## Background
Chip packaging lines cut finished 200 mm silicon wafers into chips. They need a fully automatic, single-spindle dicing saw: the operator sets down a cassette and later takes the wafers back, cut, washed and dried, in the same slots. The maker builds precision machines in small batches.

## Goals
- Take wafers 200 mm across and 0.725 mm thick, on 0.1 mm tape in standard film frames (296 mm outside, 276 mm over flats, 250 mm bore, 1.2 mm thick).
- Cut the whole wafer in two square directions.
- Take cassettes of 25 slots at 6.35 mm pitch, about 285 mm square and 8 kg full.
- Finish at least 7 wafers an hour with 5 mm chips and a cutting feed of 60 mm/s.
- Drive a hub blade of 55.56 mm, bore 19.05 mm, at 50,000 rpm or more with at least 0.8 kW.
- Return between cuts at 400 mm/s or more.
- Read the lane position to 0.5 µm or finer.

## Constraints
- 150 machines a year.
- Floor space 1350 x 1350 mm and height 1800 mm, with guards shut and rear connections included.
- Dry mass at most 1200 kg.
- The cassette is set down 550 to 800 mm above the floor.
- Supplies: 200 V three-phase, at most 5 kVA; air at 5.5 bar; deionised water at 2 to 3 bar, at most 7 l/min for cutting and washing; separate cooling water at 20 to 25 °C.
- Silicon slurry and spray must not reach slides or drives.
- No cover or door that gives access to the blade may open until the blade stands still.
- No press tools or moulds made for this machine; casting patterns are acceptable. Fitters build one machine at a time.

## Design

## What the blade asks for
At 60,000 rpm, 0.16 N·m gives 0.16 x 6283 = 1.0 kW. At the blade's rim that is only 0.16 / 0.0278 = 5.8 N. Cutting force therefore sizes little; stiffness, straightness and vibration do.

The handling loads are small too. Frame, tape and wafer weigh 0.22 kg, and a full cassette 8 kg.

For the rate, 5 mm chips need 41 lanes each way. I allow 0.7 s a lane for lifting and stepping: 82 x (213/60 + 213/450 + 0.7) = 387 s. With 60 s for changing and aligning, that makes 8 wafers an hour, provided nothing else waits for the chuck.

## Choices that fix the layout

| Question | Chosen | Alternative | Why it loses |
|---|---|---|---|
| Stations | Chuck, washer and centring rails on three corners of a square, 340 mm a side, round one swing arm | All in a row | 490 table stroke + 296 frame + 334 bowl + 296 frame = 1416 mm, over the 1350 allowed |
| Washing | Own spin washer | Washing on the chuck | Two more minutes make 567 s a wafer, 6.3 an hour |
| Bed | Ribbed iron casting | Solid iron block | 647 kg against 390 kg for the ribbed casting: the machine reaches 1282 kg |
| Table screw | Lead 10 mm | Lead 5 mm | 400 mm/s needs 4800 rpm from a 3000 rpm motor |
| Spindle bearings | Air | Ball | A 22 mm journal at 50,000 rpm makes 1.1 million mm·rpm, beyond ordinary grease; oil mist would reach the wafer |

## One short loop from blade to chuck
The chuck moves along X. The spindle moves along Y and Z on a column behind it. Putting both horizontal slides under the chuck would need crossed way covers in the slurry.

Both axes stand on one L-shaped bed. The handling gear hangs on the welded frame and an aluminium deck, and none of it is bolted to the bed.

X travels 490 mm and takes the chuck's centre 119 mm past the blade; a cut needs about 107 mm. Y travels 220 mm. Its glass scale reads 0.2 µm.

## A spindle that clears the wafer
The shaft runs in three bronze bushes with a 0.02 mm air film, and the motor sits between the last two. The housing is 58 mm across, with a flat 23 mm below the axis. The blade's radius is 27.78 mm, so the flat stays 4.8 mm above the blade's tip, or 3.8 mm with 1 mm worn off. The wafer's top is 0.8 mm above the chuck.

Cooling water runs in galleries along the housing, above and below, so that it stays straight.

## Flat wafer, sunken frame
A porous alumina plate holds the tape by vacuum: 0.0314 m² x 70 kPa = 2.2 kN. Its steel rim is ground with it as one face. The blade touches this rim to find its height, so a ceramic disc insulates the chuck.

Four clamps pull the frame down by 3.5 mm, under the chuck's face. Even the clamp fingers then lie 0.7 mm below that face, under the blade's tip as it cuts.

## From slot to chuck and back
An elevator with 200 mm of travel covers the 152 mm between first and last slot. A gripper draws the frame onto two rails, which a rocker keeps equally far from the middle, so they centre it.

The swing arm reaches the washer after a quarter turn and the chuck after a half. A second arm carries cut frames straight from chuck to washer, so washing and returning overlap the next cut. Each hand has four 12 mm pads: 4 x 113 mm² x 0.07 MPa = 32 N, for a load of 2.2 N.

## Keeping the slurry in
The rotary table rises through a dry well in a stainless pan. The well has a 60 mm coaming, and bellows lap over it. A chamber wall with a sliding shutter closes round the spindle, and a splash wall shields the Y axis.

## Pieces at 150 machines a year

| Pieces | Material | Process, and what it asks |
|---|---|---|
| Frame tubes | Steel S235 | Sawn, jig-drilled, welded; vent holes |
| Bed, column | Cast iron GJL-300 | Sand-cast, relieved, milled; 1.2° draft, raised pads on the bed |
| Saddle, X carriage, Z plate, spindle holder | GJL-300 | Milled from continuously cast bar; no pattern |
| Drive brackets, deck, swing and carry arms, centring rails | Aluminium 6061-T6 | Milled; bearing seat and motor pilot bored in line |
| Spindle housing, shaft, blade mount, chuck body | Stainless 420 | Turned; working faces ground or honed |
| Air bushes | Bronze CuSn12 | Turned; bore and outside ground in one holding |
| Rotor sleeve | Titanium grade 5 | Turned; bore ground to the magnet |
| Porous plates, insulator | Al2O3 | Pressed, fired, ground |
| Pan, bowl, chamber walls | Stainless 304 | Laser-cut, folded or rolled, welded, passivated |
| Panels, apron, console | Steel DC01, 1.5 mm | Laser-cut, folded, powder coated; relieved corners |
| Lift covers; panes and door | PC; acrylic | Covers routed, panes and door laser-cut; covers and door bent hot over a form |

Laser and press brake need no tools of their own for this machine. Only the bed and the column need patterns.

## Bought in
Rails, ball screws, all motors but the spindle's, cylinders, rolling bearings, optics, drives, valves, card cage, hinges and locks are bought.

## Order of building
1. Weld and level the frame. Fit X and Y drives to the bed, and put it in as one unit.
2. Add column, Z slide, elevator, lifts, deck, washer, rails and arms.
3. Add carriage, rotary table, pan, bellows, chuck and chamber wall.
4. Build the spindle on the bench, with its rotor balanced whole. Fit it, then guard, blade and microscope.
5. Add splash wall, electrics, services, apron, door, hood and covers.
6. Lay the harnesses through the open sides, but for the lines of rotary table, clamps and spindle, which go in with their units. Then hang the lift-off panels.
7. Set the inverter's limit before the spindle first runs. Measure the Y slide's travel at the blade, and store its errors in the controller.

## Check against the brief
- **Wafer, frame and cassette:** met; both cutting axes cover 200 mm, and the table turns through 380°. The elevator's 440 N is over five times the weight of a full cassette.
- **Rate:** 8 an hour by the sum above; to be tested.
- **Blade drive:** designed for 60,000 rpm and 1.0 kW, but limited by the inverter to 50,000 rpm and 0.84 kW; to be tested.
- **Return speed:** met, 450 mm/s at 2700 rpm, against 400 asked.
- **Lane reading:** met at the scale, 0.2 µm; at the cut still open, because of the slide's pitch and yaw.
- **Space:** met within 1350 x 1350 x 1800 mm; about 1194 wide over the door's hinges, 1211 deep over the rear stubs, 1617 high over the monitor. That leaves 139 mm behind the stubs, where the site's hoses must turn by elbows: a 40 mm hose bent to a radius of 120 mm takes at least 140 mm.
- **Mass:** 405 bed and drives + 240 frame + 85 slides + 50 handling + 15 pan + 100 covers + 130 electrics = 1025 kg of 1200 allowed; an estimate, to be weighed.
- **Cassette height:** met, 655 mm, between 550 and 800.
- **Power:** met by calculation, 1.73 x 200 V x 9 A behind the contactor + 200 V x 4.2 A for the transformer + at most 200 V x 4 A, its fuse, for the 24 V supply = 4.8 kVA of 5.
- **Water:** met, 2 for blade cooling + 2.5 for shower and spray + 1 for washing = 5.5 l/min of 7.
- **Air and cooling water:** met; spindle and clamps need 5 bar of the 5.5 supplied, and the spindle's cooling water, 2 l/min, has its own circuit.
- **Slurry:** barriers as above; to be tested.
- **Guards:** met; spring-shot bolts hold both covers and the cassette door, and are freed only when a monitor sees the motor at rest. The lift-off panels have no such locks, but pan, chamber and splash walls part them from the blade. The stopping time, estimated at 5 s, is to be tested.
- **Tooling:** met for metal and plastics. The ceramic plates are pressed, and whether their supplier can use tools he already has is still to be confirmed; if not, they must be cut from stock plates.

Weak spots still open:
- The shaft's first critical speed is estimated at 1200 Hz, against 1000 Hz at 60,000 rpm. A shaft in resonance can seize and burst the blade, so the inverter is limited to 50,000 rpm, and stays so until a measured critical speed of at least 1200 Hz bears out the estimate: 1200 / 833 leaves 44%, but 0.16 x 6283 x 50/60 = 0.84 kW is only 5% over the 0.8 kW asked, and the air films' drag still comes off it, so the power at the blade must be measured too. If either falls short, the shaft must be stiffened or the motor given more torque before release.
- The Y scale lies about 178 mm below the cut and 132 mm beside it, so one arc second of pitch shifts the cut by 0.9 µm unseen, and one of yaw by 0.6 µm. The fitters therefore measure the slide's travel at the blade on each machine, every 10 mm, and the controller corrects it by a table of these errors; this costs fitting time. What remains must still be tested against 0.5 µm before release; if it is more, the scale must move nearer to the cut.
- Five fixed cable bends have only 75 to 85% of the usual radius. One light guide flexes on 25 mm where 30 is usual, because the chamber has no more room. The cables need wider bends or types rated for these, and the guide a fibre rated to flex on 25 mm.
- Some fixed cable runs go 300 mm or more between holds, and need further ties.

design.py (build123d, millimetres) builds the pieces and their assembly, and ends with product, the parts list, where each made piece names the folder of its shop programs. Its other words: bodies: what moves as one, the first standing still; joins: how the copies of a body hold; joints: a tree, each at 0 in the pose drawn; stops: copies that meet at the end of a range; loops: pins that close a linkage; couples: gears, screws, belts and cables; followers: pushed along until they touch; order: each copy with the way it comes from, and how far; show: about six seconds of the product at work; slings: cloth or cord fast to two bodies; bends: pressed aside as the other moves; yearly: how many are made in a year; spec: the ratings, loads, sizes and flows of such a product; drives: what moves each axis; tools: tool points with their payload; harnesses: wires and cables with their ends, holds and runs, cut to length. Part 1 of 11:

FILE: design.py
"""Fully automatic dicing saw for 200 mm wafers on tape frames: one air spindle, cassette elevator, two transfer arms and a spin washer."""

import math
from contextlib import contextmanager

from build123d import *


# ---------------------------------------------------------------- sizes: cabinet
WIDTH, HEIGHT = 1185, 1235
APRON_Y, BACK_Y = -165, 1003  # y = 0 is the top front edge of the covers
LEAN = 5.5  # the covers and the cassette door lean back
BROW_R = 22
WAIST_Z, SKIRT_Z = 905, 65
SHEET, BRACKET_T, PANE, WINDOW_T, PANEL_DEPTH, SEAM = 1.5, 2, 5, 3, 20, 2
METER_X, COVER_SPLIT_X, COVER_END_X, BAY_X = 205, 517, 858, 866
HOUSING_X, HOUSING_Y = 835, 385  # front right corner of the beige roof
BAY_Y, PANE_SPLIT_Y = 292, 360
SILL_Y, SILL_Z = -92, (582, 628)
APRON_W, APRON_Z, CONSOLE_Z = 850, (571, 628, 860), 900

# ---------------------------------------------------------------- sizes: frame and bed
BASE, BASE_WALL, POST, POST_WALL, TUBE_CORNER = 60, 6, 40, 4, 1.5  # the corner's radius in walls
FRAME_X, FRAME_Y = (PANEL_DEPTH, WIDTH - PANEL_DEPTH), (-35, BACK_Y - PANEL_DEPTH)
BASE_Z = (70, 70 + BASE)
CROSS_Y = (FRAME_Y[0] + BASE / 2, 160, 430, 830, FRAME_Y[1] - BASE / 2)
FLOOR_Z, FLOOR_T, FLOOR_VENTS_X = BASE_Z[1] - 10, 12, range(400, 521, 30)
ROOF_Z = HEIGHT - 2  # top of the roof beams
BED_Z, BED_WALL, BED_TOP, BED_RIB, BED_STOCK = 440, 36, 28, 24, 5
BED_X, BED_Y, BED_STEP = (70, 500, 822), (10, 310, 904), 335
DRAFT, PAD_RISE, EDGE_H = 1.2, 5, 3  # castings: draft, height of machined pads, height of datum edges
BED_FEET = ((130, CROSS_Y[1]), (785, CROSS_Y[1]), (130, CROSS_Y[3]), (440, CROSS_Y[3]))
DECK_Z = (825, 835)

# ---------------------------------------------------------------- sizes: the wafer's path
WORK_Z = 880  # chuck, centring rails and raised spin table
CASSETTE = (1026, 135)
STATION = 170  # chuck, washer and centring rails stand on a square round the swing arm
PIVOT = (CASSETTE[0] - STATION, 330)
CHUCK = (PIVOT[0] - STATION, PIVOT[1] - STATION)
WASHER = (PIVOT[0] - STATION, PIVOT[1] + STATION)
CENTRING = (PIVOT[0] + STATION, PIVOT[1] + STATION)
RING_D, RING_FLATS, RING_BORE, RING_T, TAPE_T = 296, 276, 250, 1.2, 0.1  # film frame 200
WAFER_D, WAFER_T = 200, 0.725
GRIP_Z = WORK_Z + TAPE_T + RING_T  # top of the tape frame
DRAIN_D, HOSE_D, HOSE_WALL, HOSE_PITCH = 32, 40, 1.5, 8  # corrugated drain hose
STUB_Y = BACK_Y + 40  # drains and exhausts stand out of the rear panels, for the site's hoses and clamps
HOSE_CUFF, HOSE_SEAT, HOSE_R = 45, 15, 120  # its smooth ends, how far they stay off a spout's root, and its bends

# ---------------------------------------------------------------- sizes: axes
BLADE_REST, BLADE_WEAR = 10, 1  # a new blade stands so high over the chuck, and a worn one still reaches it
X_TRAVEL, Y_TRAVEL, Z_DOWN, Z_UP, THETA_TRAVEL, LIFT_TRAVEL = 490, 220, BLADE_REST + BLADE_WEAR, 17, 380, 200
BLADE_D, BLADE_BORE = 55.56, 19.05  # hub blade
BLADE = (315, CHUCK[1], WORK_Z + BLADE_D / 2 + BLADE_REST)
RAIL_W, RAIL_H, BLOCK_W, BLOCK_L, GUIDE_H, BLOCK_HOLES = 20, 18, 44, 74, 30, (32, 36)  # size 20 profile rail
RAIL_SEAT, DRIVE_FLOOR = 4, -32  # from the ball screw's axis
SLIDE_FACE = RAIL_SEAT + GUIDE_H
BRACKET_L, MOTOR_W, MOTOR_PILOT, STEPPER_PILOT = 80, 60, 50, 36
FLANGES = {"Servo": (49.5, MOTOR_PILOT, 14, 30), "Stepper": (50, STEPPER_PILOT, 10, 24)}  # motors of size 60: pitch of the holes, pilot, shaft, its length
BEARING_SEAT, BEARING_W, NUT_SEAT = 28, 8, 28  # bearings 7001 and 6001; ball nut 16
BEARING_NIP = 0.3  # the fixed pair stands so far out of its seat, so that the cap clamps it at its least width
SHOULDER_T, CAP_T, MOTOR_WALL = 5, 5, 12
X_SCREW_Z, Y_SCREW_Z, Y_SCREW_X, Z_SCREW_X, COLUMN_Y = 641, 686, 330, 407, 625
X_GAUGE, Y_GAUGE, Z_GAUGE = 130, 160, 110

# ---------------------------------------------------------------- fasteners: pitch, clearance hole, socket, cap head, button head
COARSE = {3: 0.5, 4: 0.7, 5: 0.8, 6: 1, 8: 1.25, 10: 1.5, 12: 1.75, 16: 2, 20: 2.5}
METRIC = {3: (0.5, 3.4, 2.5, 5.5, 5.7), 4: (0.7, 4.5, 3, 7, 7.6), 5: (0.8, 5.5, 4, 8.5, 9.5), 6: (1, 6.6, 5, 10, 10.5),
          8: (1.25, 9, 6, 13, 14), 10: (1.5, 11, 8, 16, 17.5)}
HIGH_TENSILE = ("M5x20", "M5x40", "M6x25", "M8x80", "M10x40")  # class 12.9, on the dry guides and castings; all other screws are stainless A2
SEAL_SEAT_D, SEAL_DEPTH, SEAL_W = 13, 1.15, 2  # seats of O-rings with a cord of 1.5
DOWEL, LONG_DOWEL, PIVOT_L = (3, 10), (8, 55), 10
BOND_PLAY = 0.02  # of a round seat for retaining compound
SPOT_FACE = 1  # under the gasket of a hose nipple on a round face

# ---------------------------------------------------------------- sockets and tie points
SOCKET_SIZES = {"D-sub 9": (31.5, 15.4, 6), "D-sub 15": (39.8, 15.4, 6), "C13": (25.4, 17.4, 17),  # width and height, or diameter; depth
                **{f"Micro-Fit 2x{n}": (3 * n + 1.3, 7.3, 6) for n in range(2, 8)}, **{f"Mini-Fit 2x{n}": (4.2 * n + 1.6, 10, 9) for n in (1, 2, 4)},
                **{f"pluggable 3.81 {n}": (3.81 * n + 1.2, 11.4, 6) for n in (4, 6)}, **{f"pluggable 5.08 {n}": (5.08 * n + 0.4, 15.4, 8) for n in (3, 4)},
                **dict.fromkeys(("M8 4", "M8 5", "M8 6"), (8, 7)), "M5 3": (5, 5), **dict.fromkeys(("M12 8", "M12 power 4", "M12 power 6"), (12, 9)), "M17 8": (15, 10)}
MOUNT_H, TIE_ROD, MOTOR_SOCKETS_X, MOTOR_SOCKETS_PITCH = 6, (8, 190), 36, 20  # tie rod: diameter, length

# ---------------------------------------------------------------- materials and finishes
BEIGE, SLATE = "#b9b9a6 paint", "#343a42 paint"
FRAME_STEEL = {"material": "mild steel S235", "finish": BEIGE}
ZINC_STEEL = {"material": "mild steel S235", "finish": "zinc steel"}
ZINC_SHEET = {"material": "galvanised steel DX51D", "finish": "zinc steel"}
BLACK_STEEL = {"material": "mild steel S235", "finish": "#17191b paint"}
BEIGE_SHEET = {"material": "steel DC01", "finish": BEIGE}
DARK_SHEET = {"material": "steel DC01", "finish": SLATE}
GREY_SHEET = {"material": "steel DC01", "finish": "#8d8f88 paint"}
IRON = {"material": "cast iron GJL-300", "finish": "#1c1f20 paint"}
ALUMINIUM = {"material": "aluminium 6061-T6", "finish": "aluminium"}
BLACK_ALUMINIUM = {"material": "aluminium 6061-T6", "finish": "black anodised aluminium"}
STAINLESS = {"material": "stainless steel 304", "finish": "stainless steel"}
HARD_STAINLESS = {"material": "stainless steel 420", "finish": "stainless steel"}
BRONZE = {"material": "bronze CuSn12", "finish": "bronze"}
AMBER = {"material": "acrylic", "finish": "#c86a00 clear"}
GREY_PVC = {"material": "PVC", "finish": "#6c7074 plastic"}
POROUS_ALUMINA = {"material": "ceramic Al2O3", "finish": "#8a8174 plastic"}
FR4 = {"material": "FR4", "finish": "#1d6b3a plastic"}
DARK_ACETAL = {"material": "acetal (POM)", "finish": "#2b2b2b plastic"}

UP, DOWN, LEFT, RIGHT, FRONT, REAR = (0, 0, 1), (0, 0, -1), (-1, 0, 0), (1, 0, 0), (0, -1, 0), (0, 1, 0)
CUT = Mode.SUBTRACT


# ================================================================ features, used inside BuildPart
def about(middle, size):
    return middle - size / 2, middle + size / 2


def both(half):
    return -half, half


def grid(us, vs, ws):
    """Every point with one of these x, y and z; a number stands for itself."""
    us, vs, ws = (v if isinstance(v, (tuple, list, range)) else [v] for v in (us, vs, ws))
    return [(u, v, w) for u in us for v in vs for w in ws]


def polar(r, angle):
    return r * math.cos(math.radians(angle)), r * math.sin(math.radians(angle))


def circle(r, count, z, start=0):
    return [(*polar(r, start + 360 * k / count), z) for k in range(count)]


def front_y(z):
    """The leaning front of the covers at this height."""
    return -(HEIGHT - z) * math.tan(math.radians(LEAN))


def across(axis, at):
    """The sketch plane square to an axis: y, z for "x"; x, z for "y"; x, y for "z"."""
    return {"x": Plane.YZ.offset(at), "y": Plane.XZ.offset(-at), "z": Plane.XY.offset(at)}[axis]


def rectangle(us, vs, r=0):
    return [(us[0], vs[0], r), (us[1], vs[0], r), (us[1], vs[1], r), (us[0], vs[1], r)]


def outline(plane, corners):
    """A sketch through corners (u, v) or (u, v, radius)."""
    with BuildSketch(plane) as sketch:
        with BuildLine():
            Polyline(*[c[:2] for c in corners], close=True)
        make_face()
        for r in {c[2] for c in corners if len(c) > 2 and c[2]}:
            fillet([v for v in sketch.vertices() if any(c[2:] == (r,) and math.dist(c[:2], (v.X, v.Y)) < 1e-5 for c in corners)], r)
    return sketch.sketch


def raised(sketch, axis, span, mode=Mode.ADD):
    extrude(sketch, abs(span[1] - span[0]), dir={"x": RIGHT, "y": REAR, "z": UP}[axis], mode=mode)


def prism(axis, corners, span, mode=Mode.ADD):
    raised(outline(across(axis, min(span)), corners), axis, span, mode)


def drafted(axis, corners, start, end, mode=Mode.ADD):
    """A cast form along x or z that narrows from its outline at start; the corners run anticlockwise."""
    plane, sense = across(axis, start), 1 if end > start else -1
    form = extrude(outline(Plane.XY, [(u, sense * v, *r) for u, v, *r in corners[::sense]]), abs(end - start), taper=DRAFT, mode=Mode.PRIVATE)
    add(Plane(plane.origin, plane.x_dir, plane.z_dir * sense) * form, mode=mode)


def block(xs, ys, zs, mode=Mode.ADD):
    with Locations((min(xs), min(ys), min(zs))):
        Box(*(abs(b - a) for a, b in (xs, ys, zs)), align=Align.MIN, mode=mode)


def rod(axis, d, span, *centres, mode=Mode.ADD):
    with BuildSketch(across(axis, min(span))) as sketch:
        with Locations(*[c[:2] for c in centres] or [(0, 0)]):
            Circle(d / 2)
    raised(sketch.sketch, axis, span, mode)


def bore(axis, d, span, *centres):
    rod(axis, d, span, *centres, mode=CUT)


def pads(axis, size, span, centres, r=0, mode=Mode.ADD):
    """A pattern of rectangles: pads, keys, or with CUT slots and pockets."""
    with BuildSketch(across(axis, min(span))) as sketch:
        with Locations(*[c[:2] for c in centres]):
            RectangleRounded(*size, r) if r else Rectangle(*size)
    raised(sketch.sketch, axis, span, mode)


def hexagon(axis, flats, span, centre=(0, 0), mode=Mode.ADD):
    with BuildSketch(across(axis, min(span))) as sketch:
        with Locations(centre):
            RegularPolygon(flats / 2, 6, major_radius=False)
    raised(sketch.sketch, axis, span, mode)


def turned(profile, axis="z", mode=Mode.ADD):
    """A profile of (radius, place along the axis), revolved about the piece's z or y."""
    revolve(outline({"z": Plane.XZ, "y": Plane.XY}[axis], profile), {"z": Axis.Z, "y": Axis.Y}[axis], mode=mode)


def stepped(axis, start, *steps, mode=Mode.ADD):
    """A shaft, or with CUT a bore, from start through steps of (diameter, end)."""
    profile = [(0, start)]
    for d, end in steps:
        profile += [(d / 2, profile[-1][1]), (d / 2, end)]
    turned(profile + [(0, steps[-1][1])], axis, mode)


def folded(axis, line, t, span):
    """Bent sheet: one face follows the line and the sheet lies to its left. The inside radius is t, or a corner's third number."""
    ways = [(Vector(b[:2]) - Vector(a[:2])).normalized() for a, b in zip(line, line[1:])]
    near, far = [], []
    for corner, a, b in zip(line, ways[:1] + ways, ways + ways[-1:]):
        shift = Vector(-a.Y - b.Y, a.X + b.X) * (t / (1 + a.dot(b)))
        r, turn = corner[2] if len(corner) > 2 else t, a.cross(b).Z
        radii = (0, 0) if abs(turn) < 1e-9 else (r + t, r) if turn > 0 else (r, r + t)
        near.append((*corner[:2], radii[0]))
        far.append((corner[0] + shift.X, corner[1] + shift.Y, radii[1]))
    prism(axis, near + far[::-1], span)


def tray(width, height, depth, t=SHEET):
    """A panel with four folded edges and relieved corners: its face lies on z = 0 about the origin, its edges point to +z."""
    for axis, size, length in (("y", width, height), ("x", height, width)):
        folded(axis, [(-size / 2, depth), (-size / 2, 0), (size / 2, 0), (size / 2, depth)], t, both(length / 2 - 2 * t - 0.5))


def bent(points, radius, d, wall=0):
    """Rod or tube along straights and bends."""
    with BuildLine() as path:
        FilletPolyline(*points, radius=radius)
    with BuildSketch(Plane(points[0], z_dir=Vector(points[1]) - Vector(points[0]))) as section:
        Circle(d / 2)
        if wall:
            Circle(d / 2 - wall, mode=CUT)
    sweep(section.sketch, path.wire())


def screw_holes(name):
    """The clearance holes, counterbores and tapped holes that the screw schedule gives this piece, and the tie holes and sockets of the harnesses."""
    for by, at, out, row in sorted(SOCKETS.get(name, ())):
        *size, depth = SOCKET_SIZES[by]
        with BuildSketch(Plane(at, x_dir=row, z_dir=out)) as mouth:
            for less, mode in ((0, Mode.ADD), (min(size) * 0.6, CUT)):  # its contacts stand in the middle
                Rectangle(*[side - less for side in size], mode=mode) if len(size) == 2 else Circle((size[0] - less) / 2, mode=mode)
        extrude(mouth.sketch, -depth, mode=CUT)
    for d, depth in sorted({hole[2:] for hole in HOLES.get(name, ())}):
        with Locations(*[Plane(at, z_dir=way).location for at, way, *size in sorted(HOLES[name]) if size == [d, depth]]):
            Cylinder(d / 2, depth, align=(Align.CENTER, Align.CENTER, Align.MIN), mode=CUT)


# ================================================================ parts list, screw schedule and order of assembly
PIECES, PLACES, HOLES, BODIES, JOINS, ORDER, JOINTS, STOPS, DRIVES, COUPLES = {}, {}, {}, {"frame": []}, [], [], [], [], [], []
TAPPED = {}  # piece: (mouth, way in, thread, pitch, depth of thread)
SOCKETS = {}  # piece: (plug, mouth, way out, way of the pins)
LOOPS = []
BENCHES = [ORDER]


def bought(what, finish, grams, material="mild steel S235", **more):
    return {"bought": what, "finish": finish, "grams": grams, "material": material, **more}


def thread(male, d, pitch, start, end, **more):
    return {"male": male, "d": d, "pitch": pitch, "from": list(start), "to": list(end), **more}


def tidy(vector):
    return tuple(round(v, 5) + 0.0 for v in vector)


def spot(datum, point):
    return tidy((datum * Pos(*point)).position)


def heading(datum, way):
    return tuple(round(v, 9) + 0.0 for v in (datum * Pos(*way)).position - datum.position)


def facing(point, way, side=None):
    """A place whose z points this way, and whose x to that side."""
    return Plane(point, x_dir=side, z_dir=way).location


def piece_of(copy):
    return copy.rpartition("-")[0]


def place_of(copy):
    return PLACES[piece_of(copy)][int(copy.rpartition("-")[2]) - 1]


def body_of(copy):
    return next(body for body, copies in BODIES.items() if copy in copies)


def listed(name, spec, places=Location(), body="frame"):
    """Enters copies of a piece in the parts list, and gives their names."""
    PIECES.setdefault(name, dict(spec) if "bought" in spec else {"folder": name.lower().replace(" ", "_"), **spec})
    copies = []
    for place in places if isinstance(places, list) else [places]:
        PLACES.setdefault(name, []).append(place)
        copies.append(f"{name}-{len(PLACES[name])}")
    BODIES.setdefault(body, []).extend(copies)
    return copies


def put(copies, way=UP, **how):
    first = not BENCHES[-1] or "in_place" in how or "path" in how
    BENCHES[-1].append({"put": list(copies), **({} if first else {"from": list(way), "travel": 100}), **how})
    return copies


def fit(name, spec, places=Location(), way=UP, body="frame", **how):
    """Lists copies of a piece and fits them, coming from that way."""
    return put(listed(name, spec, places, body), way, **how)


@contextmanager
def aside(name, way=UP, **how):
    """What is fitted inside is built on the bench and then goes in as one."""
    BENCHES.append([])
    yield
    steps = BENCHES.pop()
    first = not BENCHES[-1] or "path" in how
    BENCHES[-1] += [{"group": name, "steps": steps}, {"put": ["@" + name], **({} if first else {"from": list(way), "travel": 100}), **how}]


def join(firsts, seconds, how, each=False):
    """Joins copy to copy; a single copy, or with each every copy, to all of the others."""
    paired = len(firsts) == len(seconds) and not each
    JOINS.extend([a, b, how] for a, b in (zip(firsts, seconds) if paired else ((a, b) for a in firsts for b in seconds)))


def drill(copy, at, way, d, depth):
    back = place_of(copy).inverse()
    HOLES.setdefault(piece_of(copy), set()).add((spot(back, at), heading(back, way), round(d, 3), round(depth, 3)))


def tap(copy, at, way, d, depth, pitch=None, drilled=0):
    """A thread so deep; its core hole goes two pitches further, or as far as drilled."""
    pitch, back = pitch or COARSE[d], place_of(copy).inverse()
    drill(copy, at, way, d, depth)
    drill(copy, at, way, round(d - pitch, 2), drilled or depth + 2 * pitch)
    TAPPED.setdefault(piece_of(copy), set()).add((spot(back, at), heading(back, way), d, pitch, round(depth, 3)))


def port(copies, place, *size, **more):
    """The tapped hole under a fitting that stands at this place."""
    tap(copies[0], place.position, heading(place, DOWN), *size, **more)


def screws(standard, points, way, grip, *stack, on=Location(), sink=0, nuts=False, then=None):
    """Screws that come from that way. The points lie where the thread begins, and the heads bear grip before them, sunk by sink.
    stack: the copies that they pass through, then those that are tapped (of several, the nearest); with nuts, none is tapped. then: the moves out of a tight place."""
    d, length = map(int, standard.split("M")[1].split("x"))
    pitch, clearance, _, cap, button = METRIC[d]
    out, points = Vector(heading(on, way)), [Vector(spot(on, p)) for p in points]
    for point in points:
        copies = [min(layer, key=lambda c: (place_of(c).position - point).length) for layer in stack]
        for copy in copies if nuts else copies[:-1]:
            drill(copy, point + out * grip, -out, clearance, grip)
        if sink:
            drill(copies[0], point + out * grip, out, math.ceil((cap if "4762" in standard else button) + 0.5), sink)
        if not nuts:
            tap(copies[-1], point, -out, d, length - grip + 1.5 * pitch)
    body = body_of(copies[-1])
    name = {"ISO4762": "Cap screw", "ISO7380": "Button screw"}[standard.split()[0]] + " " + standard.split()[1]

    def route(first):
        return {"path": [tuple(first), *then]} if then else {"travel": first.length}

    grade = {} if standard.split()[1] in HIGH_TENSILE else STAINLESS
    copies = fit(name, {"bought": standard, **grade}, [facing(p + out * grip, out) for p in points], tuple(out), body, **route(out * (length + sink + 2)))
    if nuts:
        fit(f"Nut M{d}", {"bought": f"ISO4032 M{d}", **grade}, [facing(p, -out) for p in points], tuple(-out), body, **route(-out * (length - grip + 1)))
    return copies


def joint(name, kind, on, moves, at, axis, limits=None, **more):
    JOINTS.append({"name": name, "type": kind, "on": on, "moves": moves, "at": list(at), "axis": list(axis), **({"range": list(limits)} if limits else {}), **more})


def drive(name, by, rated, peak, speed, brake=False):
    DRIVES.append({"joint": name, "by": by, "rated": rated, "peak": peak, "speed": speed, "brake": brake})


def placed(name, piece):
    return [place * piece for place in PLACES[name]]


# ================================================================ standard parts
def make_screw(standard):
    d, length = map(int, standard.split("M")[1].split("x"))
    pitch, _, socket, cap, button = METRIC[d]
    shank = [(0, -length), (d / 2 - 0.6 * pitch, -length), (d / 2, 0.6 * pitch - length), (d / 2, 0)]
    with BuildPart() as screw:
        if "4762" in standard:
            turned(shank + [(cap / 2, 0), (cap / 2, 0.9 * d), (0.45 * cap, d), (0, d)])
            hexagon("z", socket, (0.45 * d, d), mode=CUT)
        else:
            turned(shank + [(button / 2, 0), (button / 2, 0.08 * d), (0.45 * button, 0.22 * d), (0.22 * button, 0.55 * d), (0, 0.55 * d)])
            hexagon("z", 0.6 * d, (0.2 * d, d), mode=CUT)
    return screw.part


def make_nut(d, flats, height):
    with BuildPart() as nut:
        hexagon("z", flats, (0, height))
        bore("z", d, (0, height))
    return nut.part


def make_ring(inside, outside, width):
    """A bearing's ring, a washer or a plain sleeve."""
    with BuildPart() as ring:
        turned(rectangle((inside / 2, outside / 2), (0, width)))
    return ring.part


def make_o_ring(inside, cord):
    with BuildPart() as ring:
        Torus((inside + cord) / 2, cord / 2)
    return ring.part


def make_set_screw(d, length):
    with BuildPart() as screw:
        turned([(0, 0), (d / 2, 0), (d / 2, 0.12 * d - length), (0.39 * d, -length), (0, -length)])
        hexagon("z", d / 2, (-0.4 * length, 0), mode=CUT)
    return screw.part


def make_barb():
    """Hose nipple: the thread points to -z, the tube leaves toward +z."""
    with BuildPart() as nipple:
        stepped("z", -4, (5, 0), (2.5, 6), (3, 9))
        hexagon("z", 7, (0, 3))
        bore("z", 1.8, (-4, 9))
    return nipple.part


def make_elbow_barb():
    """The thread points to -z, the tube leaves toward +y."""
    with BuildPart() as nipple:
        stepped("z", -4, (5, 0), (8, 9))
        hexagon("z", 7, (9, 11.5))
        rod("y", 4.5, (0, 11), (0, 5))
        bore("z", 3, (-4, 7))
        bore("y", 2.8, (0, 11), (0, 5))
    return nipple.part


def make_grommet(hole, wall):
    with BuildPart() as grommet:
        r = hole / 2
        turned([(r - 2, -2), (r - 0.5, -2), (r + 1, -0.5), (r + 1, 0), (r, 0), (r, wall), (r + 3, wall), (r + 3, wall + 2, 1), (r - 2, wall + 2)])
    return grommet.part


def make_tie_rod():
    with BuildPart() as pillar:
        stepped("z", -8, (5, 0), TIE_ROD)
        hexagon("z", TIE_ROD[0], (0, 10))
    return pillar.part


TIE_MOUNT, TIE_MOUNTS = bought("self-adhesive cable tie mount 20 x 14", "white plastic", 0.8, "PA6"), {}


def tie_mount(name, host, point, normal, along):
    mount = fit("Tie mount", TIE_MOUNT, facing(point, normal, along), normal, body_of(host[0]), travel=10)
    join(mount, host, "glue")
    TIE_MOUNTS[name] = mount[0]


def o_rings(size, places, way, body, **how):
    return fit("O-ring " + size, {"bought": "ORING " + size, "material": "rubber FKM"}, places, way, body, **how)


def gallery_plug(place, host, depth, drilled=0):
    """A set screw that shuts a drilling; anaerobic sealant seals and locks its thread."""
    port(host, place, 4, depth, drilled=drilled)
    join(fit("Gallery plug", {"bought": "ISO4026 M4x3", **STAINLESS}, place, heading(place, UP), body_of(host[0]), travel=5), host, "glue")


def barb(place, host, drilled, elbow=False, sink=0):
    """Screws a hose nipple into a drilling, on a round face into a spot face so deep; gives the place where its tube starts, z along the tube."""
    place = place * Pos(0, 0, -sink)
    if sink:
        drill(host[0], place.position, heading(place, UP), 9, sink)
    port(host, place, 5, 4 + 1.5 * COARSE[5], drilled=drilled - sink)
    name, what = ("Elbow barb", "elbow hose nipple M5 with gasket, for tube 6") if elbow else ("Barb 4 M5", "hose nipple M5 with gasket, for tube 4")
    fit(name, bought(what, "stainless steel", 4 if elbow else 2, "stainless steel 316", threads=[thread(True, 5, COARSE[5], (0, 0, 0), (0, 0, -4))]),
        place, heading(place, UP), body_of(host[0]), travel=6)
    return place * (facing((0, 9, 5), REAR) if elbow else Pos(0, 0, 7))


def grommet(hole, wall, place, host):
    """In a sheet that lies from the place's z = 0 to wall."""
    drill(host[0], place.position, heading(place, UP), hole, wall)
    groove, sheets = (SHEET, "1.5 to 2.5") if wall <= 2.5 else (wall, wall)
    ring = fit(f"Grommet {hole}x{groove}", bought(f"rubber grommet for a hole of {hole} in sheet {sheets}", "black rubber", round(hole / 10), "rubber EPDM"),
               place * Pos(0, 0, (wall - groove) / 2), heading(place, UP), body_of(host[0]), travel=8)
    join(ring, host, "snap")


DOWEL_PIN, LONG_PIN = ({"bought": "ISO2338 {}x{}".format(*size), **STAINLESS} for size in (DOWEL, LONG_DOWEL))
PIVOT_BOLT = bought(f"hexagon head shoulder bolt 6 x {PIVOT_L}, M5 with locking patch", "stainless steel", 6, "stainless steel 304", threads=[thread(True, 5, 0.8, (0, 0, 0), (0, 0, -9))])
THRUST_BEARING = [bought("matched pair of angular contact ball bearings 7001 DF P5, 12 x 28 x 16, preloaded", "steel", grams, "bearing steel 100Cr6")
                  for grams in (30, 12)]  # the two outer and the two inner rings are each drawn as one


def dowels(points, on, seat):
    """Pins that are pressed halfway into one piece, at these points of its joint face, and locate the next."""
    d, length = DOWEL
    for point in points:
        drill(seat[0], spot(on, point), DOWN, d, length / 2 + 1)
    join(fit("Dowel", DOWEL_PIN, [on * Pos(*p) * Pos(0, 0, -length / 2) for p in points], UP, body_of(seat[0])), seat, "press")


def bearing(number, place, way, housing, body, held="press", **how):
    """A ball bearing, pressed or bonded into its housing, or floating there; gives the inner ring. It is sealed on both sides (2RS); the seals are left out"""
    specs = THRUST_BEARING if number == 7001 else [{"bought": f"BEARING {number}"}] * 2
    outer = listed(f"Bearing {number} outer ring", specs[0], place, body_of(housing[0]))
    inner = listed(f"Bearing {number} inner ring", specs[1], place, body)
    put(outer + inner, way, **how)
    if held:
        join(outer, housing, held)
    return inner


# ================================================================ welded frame
LEFT_POST_X, RIGHT_POST_X = FRAME_X[0] + POST / 2, FRAME_X[1] - POST / 2
FRONT_POST_Y, REAR_POST_Y, MID_POST_Y = FRAME_Y[0] + POST / 2, FRAME_Y[1] - POST / 2, HOUSING_Y + POST / 2
APRON_POST_X, HOUSING_POST_X, BAY_POST_Y = 842, HOUSING_X - POST / 2, 315
APRON_RAILS_Z, DECK_RAIL_Z, ROOF_RAIL_Z = (595, 710), DECK_Z[0] - POST / 2, ROOF_Z - POST / 2
DECK_POSTS = ((530, CROSS_Y[3]), (890, CROSS_Y[2]))
MULLION_X, MULLION_LEG = (APRON_W, APRON_POST_X + POST / 2), (28, 100)
MULLION_Z = APRON_RAILS_Z[1] + POST / 2  # it stands on the right apron post, and its leg is welded down that post's back
LIFT_POST_X, ARM_BEAM_X, BED_PAD_T, FOOT_PLATE_T = 770, 560, 20, 20
CATCH_BLOCK, FOOT_PAD, PILLAR = (20, FRAME_Y[0] - SILL_Y - PANEL_DEPTH, 50), (80, 6), (513, 420)
PILLAR_D, EARTH_TAB = 20, bought("weld-on earth tab 6.3 x 0.8, masked from paint", "steel", 0.8)
LATCH_SCREW, KEEPER_SCREW = 11, 17  # a panel's screw lies so far from the middle of its latch, and above the middle of a catch block
FRONT_PEGS_X, SIDE_KEEPER_Z = (925, 1080), SILL_Z[0] - POST - CATCH_BLOCK[2] / 2
FRONT_LATCH, SIDE_LATCH = (FRONT_PEGS_X[0], 140), (22, SIDE_KEEPER_Z + KEEPER_SCREW - LATCH_SCREW)
FEET = grid((FRAME_X[0] + BASE / 2, FRAME_X[1] - BASE / 2), (70, 890), BASE_Z[0])
TUBES = {  # square tube: size, wall, length
    "Base side": (BASE, BASE_WALL, FRAME_Y[1] - FRAME_Y[0]),
    "Base cross": (BASE, BASE_WALL, FRAME_X[1] - FRAME_X[0] - 2 * BASE),
    "Bed post": (BASE, BASE_WALL, BED_Z - BED_PAD_T - BASE_Z[1]),
    "Elevator post": (BASE, BASE_WALL, 800 - BASE_Z[1]),
    "Lift post": (BASE, BASE_WALL, 580 - BASE_Z[1]),
    "Apron post": (POST, POST_WALL, APRON_RAILS_Z[1] + POST / 2 - BASE_Z[1]),
    "Apron rail": (POST, POST_WALL, APRON_POST_X - LEFT_POST_X - POST),
    "Sill post": (POST, POST_WALL, SILL_Z[0] - BASE_Z[1]),
    "Sill rail": (POST, POST_WALL, RIGHT_POST_X - APRON_POST_X - POST),
    "Side rail": (POST, POST_WALL, BAY_POST_Y - FRONT_POST_Y - POST),  # a second one carries the deck's rear edge
    "Deck post": (POST, POST_WALL, DECK_Z[0] - BASE_Z[1]),
    "Tall post": (POST, POST_WALL, ROOF_Z - POST - BASE_Z[1]),
    "Deck side rail": (POST, POST_WALL, CROSS_Y[3] - BAY_POST_Y - POST),
    "Deck middle rail": (POST, POST_WALL, CROSS_Y[3] - CROSS_Y[2] - POST),
    "Deck washer rail": (POST, POST_WALL, HOUSING_POST_X - DECK_POSTS[0][0] - POST),
    "Roof side beam": (POST, POST_WALL, FRAME_Y[1] - HOUSING_Y),
    "Cross beam": (POST, POST_WALL, HOUSING_POST_X - LEFT_POST_X - POST),
    "Long beam": (POST, POST_WALL, REAR_POST_Y - MID_POST_Y - POST),
}
TUBE_BOXES = {}


def make_tube(name):
    size, wall, length = TUBES[name]
    with BuildPart() as tube:
        with BuildSketch():
            RectangleRounded(size, size, TUBE_CORNER * wall)
            RectangleRounded(size - 2 * wall, size - 2 * wall, (TUBE_CORNER - 1) * wall, mode=CUT)
        extrude(amount=length / 2, both=True)
        screw_holes(name)
    return tube.part


def make_floor_plate(name, bay):
    """Welded between two cross members: it keeps the base square and carries the services."""
    ys = CROSS_Y[bay] + BASE / 2, CROSS_Y[bay + 1] - BASE / 2
    with BuildPart() as floor:
        prism("z", rectangle((FRAME_X[0] + BASE, FRAME_X[1] - BASE), ys, 10), (-FLOOR_T, 0))
        pads("z", (12, 120), (-FLOOR_T, 0), grid(FLOOR_VENTS_X, sum(ys) / 2, 0), 5, CUT)  # cooling air comes in here
        screw_holes(name)
    return floor.part


def make_foot_plate():
    with BuildPart() as plate:
        block(both(20), both(45), (-FOOT_PLATE_T, 0))
        screw_holes("Foot plate")
    return plate.part


def make_levelling_foot():
    with BuildPart() as foot:
        r, pad = FOOT_PAD[0] / 2, FOOT_PAD[1]
        turned([(0, 0), (r - 1, 0), (r - 1, pad), (r, pad), (r, pad + 6), (16, 20), (10, 20), (10, 100), (0, 100)])
        hexagon("z", 24, (20, 30))
    return foot.part


def make_bed_pad():
    with BuildPart() as pad:
        block(both(35), both(60), (-BED_PAD_T, 0))
        screw_holes("Bed pad")
    return pad.part


def make_catch_block():
    with BuildPart() as stub:
        block(both(CATCH_BLOCK[0] / 2), (-CATCH_BLOCK[1], 0), both(CATCH_BLOCK[2] / 2))
        screw_holes("Catch block")
    return stub.part


def make_deck_pillar():
    """Carries the deck's front left corner on the base, so that no handling gear touches the bed."""
    with BuildPart() as pillar:
        rod("z", PILLAR_D, (0, DECK_Z[0] - BASE_Z[1]))
        screw_holes("Deck pillar")
    return pillar.part


def tubes(name, starts, along, way=UP):
    """Tubes that run from these points, each welded to those that it meets."""
    size, wall, length = TUBES[name]
    middles = [Vector(p) + Vector(along) * length / 2 for p in starts]
    copies = fit(name, FRAME_STEEL, [facing(m, along, REAR if along == RIGHT else RIGHT) for m in middles], way, travel=70)
    drill(copies[0], spot(place_of(copies[0]), (0, -size / 2, length / 2 - 70)), heading(place_of(copies[0]), REAR), 4, wall)  # vent for welding
    for copy, middle in zip(copies, middles):
        box = [about(m, length if a else size) for m, a in zip(middle, along)]
        for other, other_box in TUBE_BOXES.items():
            shared = sorted(min(a[1], b[1]) - max(a[0], b[0]) for a, b in zip(box, other_box))
            if abs(shared[0]) < 0.01 and shared[1] > POST / 2:
                join([copy], [other], "weld")
        TUBE_BOXES[copy] = box
    return copies


base_sides = tubes("Base side", grid((FEET[0][0], FEET[-1][0]), FRAME_Y[0], sum(BASE_Z) / 2), REAR)
base_crosses = tubes("Base cross", grid(FRAME_X[0] + BASE, CROSS_Y, sum(BASE_Z) / 2), RIGHT)
front_floor, rear_floor = (fit(name, FRAME_STEEL, Pos(0, 0, FLOOR_Z)) for name in ("Front floor plate", "Rear floor plate"))
join(front_floor, base_crosses[1:3], "weld")
join(rear_floor, base_crosses[2:4], "weld")
foot_plates = fit("Foot plate", FRAME_STEEL, [Pos(*p) for p in FEET], DOWN)
for plate, side, point in zip(foot_plates, sorted(base_sides * 2), FEET):
    join([plate], [side], "weld")
    drill(side, point, UP, 22, BASE_WALL)
    tap(plate, point, DOWN, 20, FOOT_PLATE_T)
bed_posts = tubes("Bed post", [(*p, BASE_Z[1]) for p in BED_FEET], UP)
bed_pads = fit("Bed pad", FRAME_STEEL, [Pos(*p, BED_Z) for p in BED_FEET])
join(bed_pads, bed_posts, "weld")
elevator_post = tubes("Elevator post", [(CASSETTE[0], CROSS_Y[2], BASE_Z[1])], UP)
lift_post = tubes("Lift post", [(LIFT_POST_X, CROSS_Y[2], BASE_Z[1])], UP)
deck_pillar = fit("Deck pillar", FRAME_STEEL, Pos(*PILLAR, BASE_Z[1]))
apron_posts = tubes("Apron post", grid((LEFT_POST_X, APRON_POST_X), FRONT_POST_Y, BASE_Z[1]), UP)
apron_rails = tubes("Apron rail", grid(LEFT_POST_X + POST / 2, FRONT_POST_Y, APRON_RAILS_Z), RIGHT, FRONT)
sill_post = tubes("Sill post", [(RIGHT_POST_X, FRONT_POST_Y, BASE_Z[1])], UP)
sill_rail = tubes("Sill rail", [(APRON_POST_X + POST / 2, FRONT_POST_Y, SILL_Z[0] - POST / 2)], RIGHT)
side_posts = tubes("Deck post", grid(RIGHT_POST_X, (BAY_POST_Y, CROSS_Y[3]), BASE_Z[1]), UP)
side_rail = tubes("Side rail", [(RIGHT_POST_X, FRONT_POST_Y + POST / 2, SILL_Z[0] - POST / 2)], REAR)
deck_posts = tubes("Deck post", [(*p, BASE_Z[1]) for p in DECK_POSTS], UP)
tall_posts = tubes("Tall post", grid(LEFT_POST_X, (MID_POST_Y, REAR_POST_Y), BASE_Z[1]) + grid(HOUSING_POST_X, (CROSS_Y[3], REAR_POST_Y), BASE_Z[1]), UP)
deck_side_rail = tubes("Deck side rail", [(RIGHT_POST_X, BAY_POST_Y + POST / 2, DECK_RAIL_Z)], REAR)
deck_rear_rail = tubes("Side rail", [(HOUSING_X, CROSS_Y[3], DECK_RAIL_Z)], RIGHT)
deck_middle_rail = tubes("Deck middle rail", [(DECK_POSTS[1][0], CROSS_Y[2] + POST / 2, DECK_RAIL_Z)], REAR)
deck_washer_rail = tubes("Deck washer rail", [(DECK_POSTS[0][0] + POST / 2, CROSS_Y[3], DECK_RAIL_Z)], RIGHT)
waist_beam = tubes("Long beam", [(LEFT_POST_X, MID_POST_Y + POST / 2, WAIST_Z - 30)], REAR, LEFT)
roof_side_beams = tubes("Roof side beam", grid((LEFT_POST_X, HOUSING_POST_X), HOUSING_Y, ROOF_RAIL_Z), REAR)
roof_front_beam = tubes("Cross beam", [(LEFT_POST_X + POST / 2, MID_POST_Y, ROOF_RAIL_Z)], RIGHT)

rear_beams = tubes("Cross beam", grid(LEFT_POST_X + POST / 2, REAR_POST_Y, (WAIST_Z - 30, ROOF_RAIL_Z)), RIGHT, REAR)
arm_beam = tubes("Long beam", [(ARM_BEAM_X, MID_POST_Y + POST / 2, ROOF_RAIL_Z)], REAR)
front_keepers = fit("Catch block", FRAME_STEEL, [Pos(x, FRAME_Y[0], FRONT_LATCH[1] - LATCH_SCREW - KEEPER_SCREW) for x in FRONT_PEGS_X], FRONT)
side_keeper = fit("Catch block", FRAME_STEEL, Pos(FRAME_X[1] - CATCH_BLOCK[1], SIDE_LATCH[0], SIDE_KEEPER_Z) * Rot(0, 0, 90), RIGHT)
join(front_keepers + side_keeper + deck_pillar, base_crosses[:1] * 2 + side_rail + base_crosses[2:3], "weld")
mullion = fit("Mullion", FRAME_STEEL, Pos(MULLION_X[0], 0, 0), REAR)
join(mullion, apron_posts[1:], "weld")
frame_earth = fit("Earth tab", EARTH_TAB, Pos(HOUSING_X + 15, CROSS_Y[4] + 10, BASE_Z[1]))
join(frame_earth, base_crosses[4:], "weld")
for name, post, x in (("left apron post", apron_posts[:1], LEFT_POST_X), ("right apron post", apron_posts[1:], APRON_POST_X)):
    tie_mount(name, post, (x, FRAME_Y[0] + POST, 500), REAR, UP)
tie_mount("left bed post", bed_posts[:1], (BED_FEET[0][0] - BASE / 2, CROSS_Y[1] + 10, 360), LEFT, UP)
tie_mount("right bed post", bed_posts[1:2], (BED_FEET[1][0] + BASE / 2, CROSS_Y[1], 330), RIGHT, REAR)
tie_mount("housing post", tall_posts[2:3], (HOUSING_X, CROSS_Y[3], 725), RIGHT, REAR)
tie_mount("lift post", lift_post, (LIFT_POST_X - BASE / 2, CROSS_Y[2] - 10, 340), LEFT, UP)
LEVELLING_FOOT = "levelling foot M20 x 80 with a bonded rubber vibration pad"
for number, point in enumerate(FEET, 1):
    with aside(f"foot {number}", DOWN, travel=60):
        fit("Levelling foot", bought(LEVELLING_FOOT, "zinc steel", 680, threads=[thread(True, 20, 2.5, (0, 0, 30), (0, 0, 100))]), Pos(*point[:2], 0))
        fit("Nut M20", {"bought": "ISO4032 M20"}, Pos(*point[:2], BASE_Z[0] - FOOT_PLATE_T - 18))


# ================================================================ guides and ball screw drives, shared by X, Y, Z and the elevator
# In an axis's own coordinates z runs along the screw from its shoulder, y points to the slide, and the motor lies toward -z.
ELEVATOR_SCREW_Y = CROSS_Y[2] - BASE / 2 - 14 + DRIVE_FLOOR
AXES = {  # rail: start, length, pitch of its screws; blocks and nut: where they stand as drawn; travel: along the screw
    "X": dict(datum=facing((220, CHUCK[1], X_SCREW_Z), RIGHT, REAR), gauge=X_GAUGE, rail=(-130, 700, 60), blocks=about(CHUCK[0] - 220, 100),
              nut=CHUCK[0] - 170, screw=570, lead=10, motor="Servo motor", torque=1.27, travel=(-X_TRAVEL, 0), speed=450),
    "Y": dict(datum=facing((Y_SCREW_X, 780, Y_SCREW_Z), FRONT, RIGHT), gauge=Y_GAUGE, rail=(-115, 540, 60), blocks=about(780 - COLUMN_Y, 224),
              nut=765 - COLUMN_Y, screw=310, lead=5, motor="Stepper motor", torque=0.8, travel=both(Y_TRAVEL / 2), speed=100),
    "Z": dict(datum=facing((Z_SCREW_X, COLUMN_Y, 1025), DOWN, FRONT), gauge=Z_GAUGE, rail=(-45, 280, 60), blocks=(25, 165),
              nut=50, screw=110, lead=2, motor="Brake motor", torque=0.8, travel=(-Z_UP, Z_DOWN), speed=40),
    "Elevator": dict(datum=facing((CASSETTE[0], ELEVATOR_SCREW_Y, 450), UP, LEFT), gauge=Z_GAUGE, rail=(-35, 400, 60), blocks=about(55, 84),
                     nut=33, screw=283, lead=10, motor="Brake motor", torque=0.8, travel=(0, LIFT_TRAVEL), speed=100),
}
MOTORS = {  # catalogue name, length of the case, grams, flange
    "Servo motor": ("AC servo motor 200 V 400 W 1.27 N m 3000 rpm with encoder, flange 60", 112, 1400, "Servo"),
    "Stepper motor": ("five-phase stepper motor 1.4 A 0.8 N m, flange 60", 70, 900, "Stepper"),
    "Brake motor": ("five-phase stepper motor 1.4 A 0.8 N m with 24 V holding brake, flange 60", 108, 1300, "Stepper"),
    "Gear motor": ("five-phase stepper motor 1.4 A with planetary gearbox 10:1 and absolute encoder, 5 N m, flange 60", 115, 1500, "Servo"),
}
COUPLINGS = {flange: bought(f"disc coupling 30 x 32 with clamping hubs, bores {size[2]} and 10", "aluminium", 45, "aluminium 7075-T6") for flange, size in FLANGES.items()}
HUB_Z = (21, 41)
LOCK_NUT = bought("bearing lock nut M12 x 1", "blackened steel", 15, threads=[thread(False, 12, 1, (0, 0, 0), (0, 0, -12))])
GUIDE = "linear guide size 20, preloaded, with wipers and grease nipple"
NUT_HOLES, CAP_HOLES, NUT_BRACKET_L = grid(both(16.5), both(9.5), 0), grid(both(16), both(12.5), -2 * BEARING_W), 30
TAIL_L, STOP_RING_L, CHANNEL_W, STOP_T = 16, 14, 72, 12  # on Z and the elevator the drive lies in a channel between the rails
SENSOR = bought("inductive proximity sensor M8 for all metals, 24 V, range 4", "stainless steel", 20, threads=[thread(True, 8, 1, (0, -STOP_T, 0), (0, 7, 0))])


def make_rail(axis):
    _, length, pitch = AXES[axis]["rail"]
    with BuildPart() as rail:
        half, waist = RAIL_W / 2, RAIL_W / 2 - 2.5
        side = [(half, 0), (half, 6), (waist, 8.5), (waist, 11.5), (half, 14), (half, RAIL_H - 1), (half - 1, RAIL_H)]
        prism("z", side + [(-x, y) for x, y in side[::-1]], (0, length))
        if axis == "Y":  # it has a hole at every half pitch; those between the screws are shut by caps
            bore("y", 9, (RAIL_H - 0.5, RAIL_H), *[(0, z) for z in range(pitch, length, pitch)])
        screw_holes(axis + " rail")
    return rail.part


def make_guide_block():
    with BuildPart() as guide:
        block(both(BLOCK_W / 2), (4, GUIDE_H), both(25))
        block(both(BLOCK_W / 2 - 1), (4, GUIDE_H - 1), both(BLOCK_L / 2))  # end caps and wipers
        half, waist = RAIL_W / 2 + 0.03, RAIL_W / 2 - 2.47
        side = [(half, 0), (half, 6), (waist, 8.5), (waist, 11.5), (half, 14), (half, RAIL_H + 0.03)]
        prism("z", side + [(-x, y) for x, y in side[::-1]], both(BLOCK_L / 2), CUT)
        screw_holes("Guide block")
    return guide.part


def make_ball_screw(axis):
    length = AXES[axis]["screw"]
    with BuildPart() as screw:
        stepped("z", -47, (10, -30), (12, 0), (16, length), (12, length + 10))
    return screw.part


def make_ball_nut(axis):
    with BuildPart() as nut:
        stepped("z", -10, (48, 0), (NUT_SEAT - 0.02, 32))
        pads("z", (50, 10), (-10, 0), grid(0, both(25), 0), mode=CUT)
        bore("z", 16.06, (-10, 32))
        screw_holes(axis + " ball nut")
    return nut.part


def make_nut_bracket():
    with BuildPart() as bracket:
        prism("z", [(-26, SLIDE_FACE), (-26, -28, 2), (26, -28, 2), (26, SLIDE_FACE)], (0, NUT_BRACKET_L))
        bore("z", NUT_SEAT, (0, NUT_BRACKET_L))
        screw_holes("Nut bracket")
    return bracket.part


def make_drive_bracket(flange):
    """Carries the screw's fixed bearings at one end and the motor at the other, with the coupling between; both seats open toward the motor."""
    with BuildPart() as bracket:
        block(both(MOTOR_W / 2), (DRIVE_FLOOR, MOTOR_W / 2), (-BRACKET_L, SHOULDER_T))
        block(both(MOTOR_W / 2), (-19, MOTOR_W / 2), (MOTOR_WALL - BRACKET_L, BEARING_NIP - 2 * BEARING_W), CUT)
        stepped("z", -BRACKET_L, (FLANGES[flange][1], MOTOR_WALL - BRACKET_L), (BEARING_SEAT, 0), (23, SHOULDER_T), mode=CUT)
        screw_holes(flange + " bracket")
    return bracket.part


def make_bearing_cap():
    with BuildPart() as cap:
        prism("z", rectangle(both(22), both(18), 4), (-CAP_T, 0))
        bore("z", 23, (-CAP_T, 0))
        screw_holes("Bearing cap")
    return cap.part


def make_tail_block():
    with BuildPart() as tail:
        side = [(MOTOR_W / 2, DRIVE_FLOOR), (MOTOR_W / 2, DRIVE_FLOOR + 13), (19, DRIVE_FLOOR + 13), (19, 19, 6)]
        prism("z", side + [(-c[0], *c[1:]) for c in side[::-1]], (0, TAIL_L))
        stepped("z", 0, (BEARING_SEAT, 9), (24, TAIL_L), mode=CUT)  # the outer ring floats as the screw warms
        screw_holes("Tail block")
    return tail.part


def channel(axis):
    """The section that is milled out of the base of Z or the elevator: two rail seats and the drive's floor, the first seat and the floor with a datum edge toward -x."""
    half, rail, top = CHANNEL_W / 2, (AXES[axis]["gauge"] + RAIL_W) / 2, RAIL_SEAT + 10
    return [(-rail, top), (-rail, RAIL_SEAT), (-half, RAIL_SEAT), (-half, DRIVE_FLOOR + EDGE_H), (-MOTOR_W / 2, DRIVE_FLOOR + EDGE_H), (-MOTOR_W / 2, DRIVE_FLOOR),
            (half, DRIVE_FLOOR), (half, RAIL_SEAT), (rail + 15, RAIL_SEAT), (rail + 15, top)]


def make_lock_nut(d, nose, flats, height):
    with BuildPart() as nut:
        hexagon("z", flats, (-height, -height / 2))
        rod("z", nose, (-height / 2, 0))
        bore("z", d, (-height, 0))
    return nut.part


def make_coupling(flange):
    """Disc coupling with clamping hubs; z = 0 is the motor's face."""
    with BuildPart() as coupling:
        stepped("z", 15, (30, 27), (24, 35), (30, 47))
        bore("z", FLANGES[flange][2], (15, 31))
        bore("z", 10, (31, 47))
        pads("y", (15, 12), both(0.5), [(7.5, z) for z in HUB_Z], mode=CUT)
        screw_holes(flange + " coupling")
    return coupling.part


def clamp_hub(coupling, hub, shaft):
    screws("ISO4762 M3x10", [(10.5, -0.5, HUB_Z[hub])], REAR, 5, coupling, coupling, on=place_of(coupling[0]), sink=10)
    join(coupling, shaft, "clamp")


def make_motor(name):
    _, length, _, flange = MOTORS[name]
    _, pilot, shaft, _ = FLANGES[flange]
    with BuildPart() as motor:
        prism("z", rectangle(both(MOTOR_W / 2), both(MOTOR_W / 2), 4), (-length + 22, 0))
        pads("z", (22, 22), (-length, -7), grid(both(MOTOR_W / 2), both(MOTOR_W / 2), 0), 5, CUT)
        stepped("z", -length, (54, -length + 22), (pilot - 0.02, 3))
        block((16, MOTOR_SOCKETS_X), both(9 + MOTOR_SOCKETS_PITCH / 2 * (flange == "Servo")), (-length + 3, -length + 21))  # sockets; a motor with an encoder has two
        bore("z", shaft + 0.06, (-40, 3))
        screw_holes(name)
    return motor.part


def make_motor_shaft(flange):
    d, length = FLANGES[flange][2:]
    with BuildPart() as shaft:
        rod("z", d, (-40, length))
    return shaft.part


def motor(name, place, mount, body):
    """A motor screwed to its mount, the shaft along the place's z; gives case and shaft."""
    what, _, grams, flange = MOTORS[name]
    holes, shaft_grams = both(FLANGES[flange][0] / 2), {"Servo": 85, "Stepper": 40}[flange]
    case = listed(name, bought(what, "#1b1c1e paint", grams - shaft_grams), place, body_of(mount[0]))
    shaft = listed(name + " shaft", bought(what, "steel", shaft_grams), place, body)
    put(case + shaft, heading(place, DOWN), travel=40)
    screws("ISO4762 M4x16", grid(holes, holes, 0), DOWN, 7, case, mount, on=place)
    return case + shaft


def linear_axis(axis, base, body):
    """Rails, blocks and the ball screw drive on their base; gives the blocks and the nut bracket."""
    a, fixed, tag = AXES[axis], body_of(base[0]), axis.lower()
    datum, rotor, (start, length, pitch), flange = a["datum"], tag + " screw", a["rail"], MOTORS[a["motor"]][3]
    above, ahead, behind = heading(datum, REAR), heading(datum, UP), heading(datum, DOWN)
    count = (length - 20) // pitch + 1
    stations = [start + length / 2 + (k - (count - 1) / 2) * pitch for k in range(count)]
    rails = fit(axis + " rail", bought(GUIDE, "steel", round(2.3 * length)), [datum * Pos(x, RAIL_SEAT, start) for x in both(a["gauge"] / 2)], above, fixed, travel=40)
    screws("ISO4762 M5x20", grid(both(a["gauge"] / 2), RAIL_SEAT, stations), REAR, 10, rails, base, on=datum, sink=8)
    blocks = []
    for z in a["blocks"][::-1 if axis == "Z" else 1]:
        way, run = (behind, z - start) if axis == "Z" else (ahead, start + length - z)
        blocks += fit("Guide block", bought(GUIDE, "steel", 250), [datum * Pos(x, RAIL_SEAT, z) for x in both(a["gauge"] / 2)], way, body, travel=run + 40)
    ball_screw = f"ground ball screw 16 x {a['lead']} with preloaded nut"
    nut_name = "X ball nut" if a["lead"] == AXES["X"]["lead"] else axis + " ball nut"  # the elevator has the X axis's
    upright, stop_ring = a["motor"] == "Brake motor", bought(f"ring buffer 30 x 22 x {STOP_RING_L}", "#c9a23a plastic", 6, "rubber PU")
    with aside(tag + " drive", above, travel=80):
        bracket = fit(flange + " bracket", BLACK_ALUMINIUM, datum, body=fixed)
        inner_face = datum * Pos(0, 0, -2 * BEARING_W)
        rings = bearing(7001, inner_face, behind, bracket, rotor)
        cap = fit("Bearing cap", ZINC_STEEL, inner_face, above, fixed)
        screws("ISO4762 M4x20", CAP_HOLES, UP, 15, bracket, cap, on=datum, sink=6)
        if upright:
            join(fit("Stop ring", stop_ring, datum * Pos(0, 0, SHOULDER_T), ahead, fixed), bracket, "glue")
        screw = listed(axis + " ball screw", bought(ball_screw, "steel", round(1.5 * a["screw"] + 40), threads=[thread(True, 12, 1, (0, 0, -16), (0, 0, -30))]), datum, rotor)
        nut = listed(nut_name, bought(ball_screw, "steel", 190), datum * Pos(0, 0, a["nut"]), body)
        with aside(tag + " ball screw", ahead):
            put(screw + nut)
            carrier = fit("Nut bracket", BLACK_ALUMINIUM, datum * Pos(0, 0, a["nut"]), ahead, body, travel=a["screw"])
            screws("ISO4762 M4x20", NUT_HOLES, DOWN, 10, nut, carrier, on=datum * Pos(0, 0, a["nut"]))
        fit("Lock nut M12", LOCK_NUT, inner_face, behind, rotor)
        coupling = fit(flange + " coupling", COUPLINGS[flange], datum * Pos(0, 0, -BRACKET_L), behind, rotor)
        pair = motor(a["motor"], datum * Pos(0, 0, -BRACKET_L) * Rot(0, 0, 180 * upright), bracket, rotor)
        clamp_hub(coupling, 0, pair[1:])
        clamp_hub(coupling, 1, screw)
        with aside(tag + " tail", ahead):
            tail = fit("Tail block", BLACK_ALUMINIUM, datum * Pos(0, 0, a["screw"]), body=fixed)
            rings += bearing(6001, datum * Pos(0, 0, a["screw"]), behind, tail, rotor, held=None)
            if upright:
                join(fit("Stop ring", stop_ring, datum * Pos(0, 0, a["screw"] - STOP_RING_L), behind, fixed), tail, "glue")
        join(rings, screw, "press")
    screws("ISO4762 M6x25", grid(both(22), DRIVE_FLOOR, (-58, -31)), REAR, 13, bracket, base, on=datum)
    screws("ISO4762 M6x25", grid(both(24.5), DRIVE_FLOOR, a["screw"] + TAIL_L / 2), REAR, 13, tail, base, on=datum)
    if upright:  # limit sensors look at the nut bracket through the channel's wall; its edge reaches their axis past the travel's end, before the stop ring
        for z in (a["nut"] + a["travel"][0] - OVERRUN, a["nut"] + a["travel"][1] + NUT_BRACKET_L + OVERRUN):
            place = datum * Pos(-CHANNEL_W / 2, -21, z) * Rot(0, 0, -90)
            drill(base[0], spot(place, (0, -STOP_T, 0)), heading(place, FRONT), 20, 32)
            tap(base[0], spot(place, (0, -STOP_T, 0)), heading(place, REAR), 8, STOP_T, 1)
            fit("Limit sensor", SENSOR, place, heading(place, FRONT), fixed, travel=50)
    sense = sum(ahead)
    joint(tag + " axis", "slide", fixed, body, spot(datum, (0, SLIDE_FACE, sum(a["blocks"]) / 2)), [abs(v) for v in ahead], sorted(sense * t + 0 for t in a["travel"]))
    joint(rotor, "hinge", fixed, rotor, spot(datum, (0, 0, -8)), [abs(v) for v in ahead])
    COUPLES.append({"follows": rotor, "drive": tag + " axis", "ratio": -360 / a["lead"], "between": screw + nut, "unit": True})
    thrust = round(0.9 * 2 * math.pi * a["torque"] * 1000 / a["lead"], -1) - 10
    drive(tag + " axis", pair, thrust, thrust * (3 if axis == "X" else 1), a["speed"], upright)
    return blocks, carrier


def bolt_slide(axis, slide, blocks, carrier, thickness):
    a = AXES[axis]
    holes = [p for x in both(a["gauge"] / 2) for z in a["blocks"] for p in grid(about(x, BLOCK_HOLES[0]), SLIDE_FACE, about(z, BLOCK_HOLES[1]))]
    screws("ISO4762 M5x16", holes, REAR, 10, slide, blocks, on=a["datum"], sink=thickness - 10)
    screws("ISO4762 M6x25", grid(both(17), SLIDE_FACE, about(a["nut"] + NUT_BRACKET_L / 2, 15)), REAR, 9, slide, carrier, on=a["datum"], sink=thickness - 9)


# ================================================================ bed, X carriage, Y column and Z slide
X_FLOOR, Y_FLOOR = X_SCREW_Z + DRIVE_FLOOR, Y_SCREW_Z + DRIVE_FLOOR
CARRIAGE, CARRIAGE_Z = (180, 180, 25), X_SCREW_Z + SLIDE_FACE
SADDLE_X, SADDLE_L, SADDLE_T, COLUMN_W, COLUMN_H, WAYS_Z = (-108, 128), 300, 30, 150, 388, 58
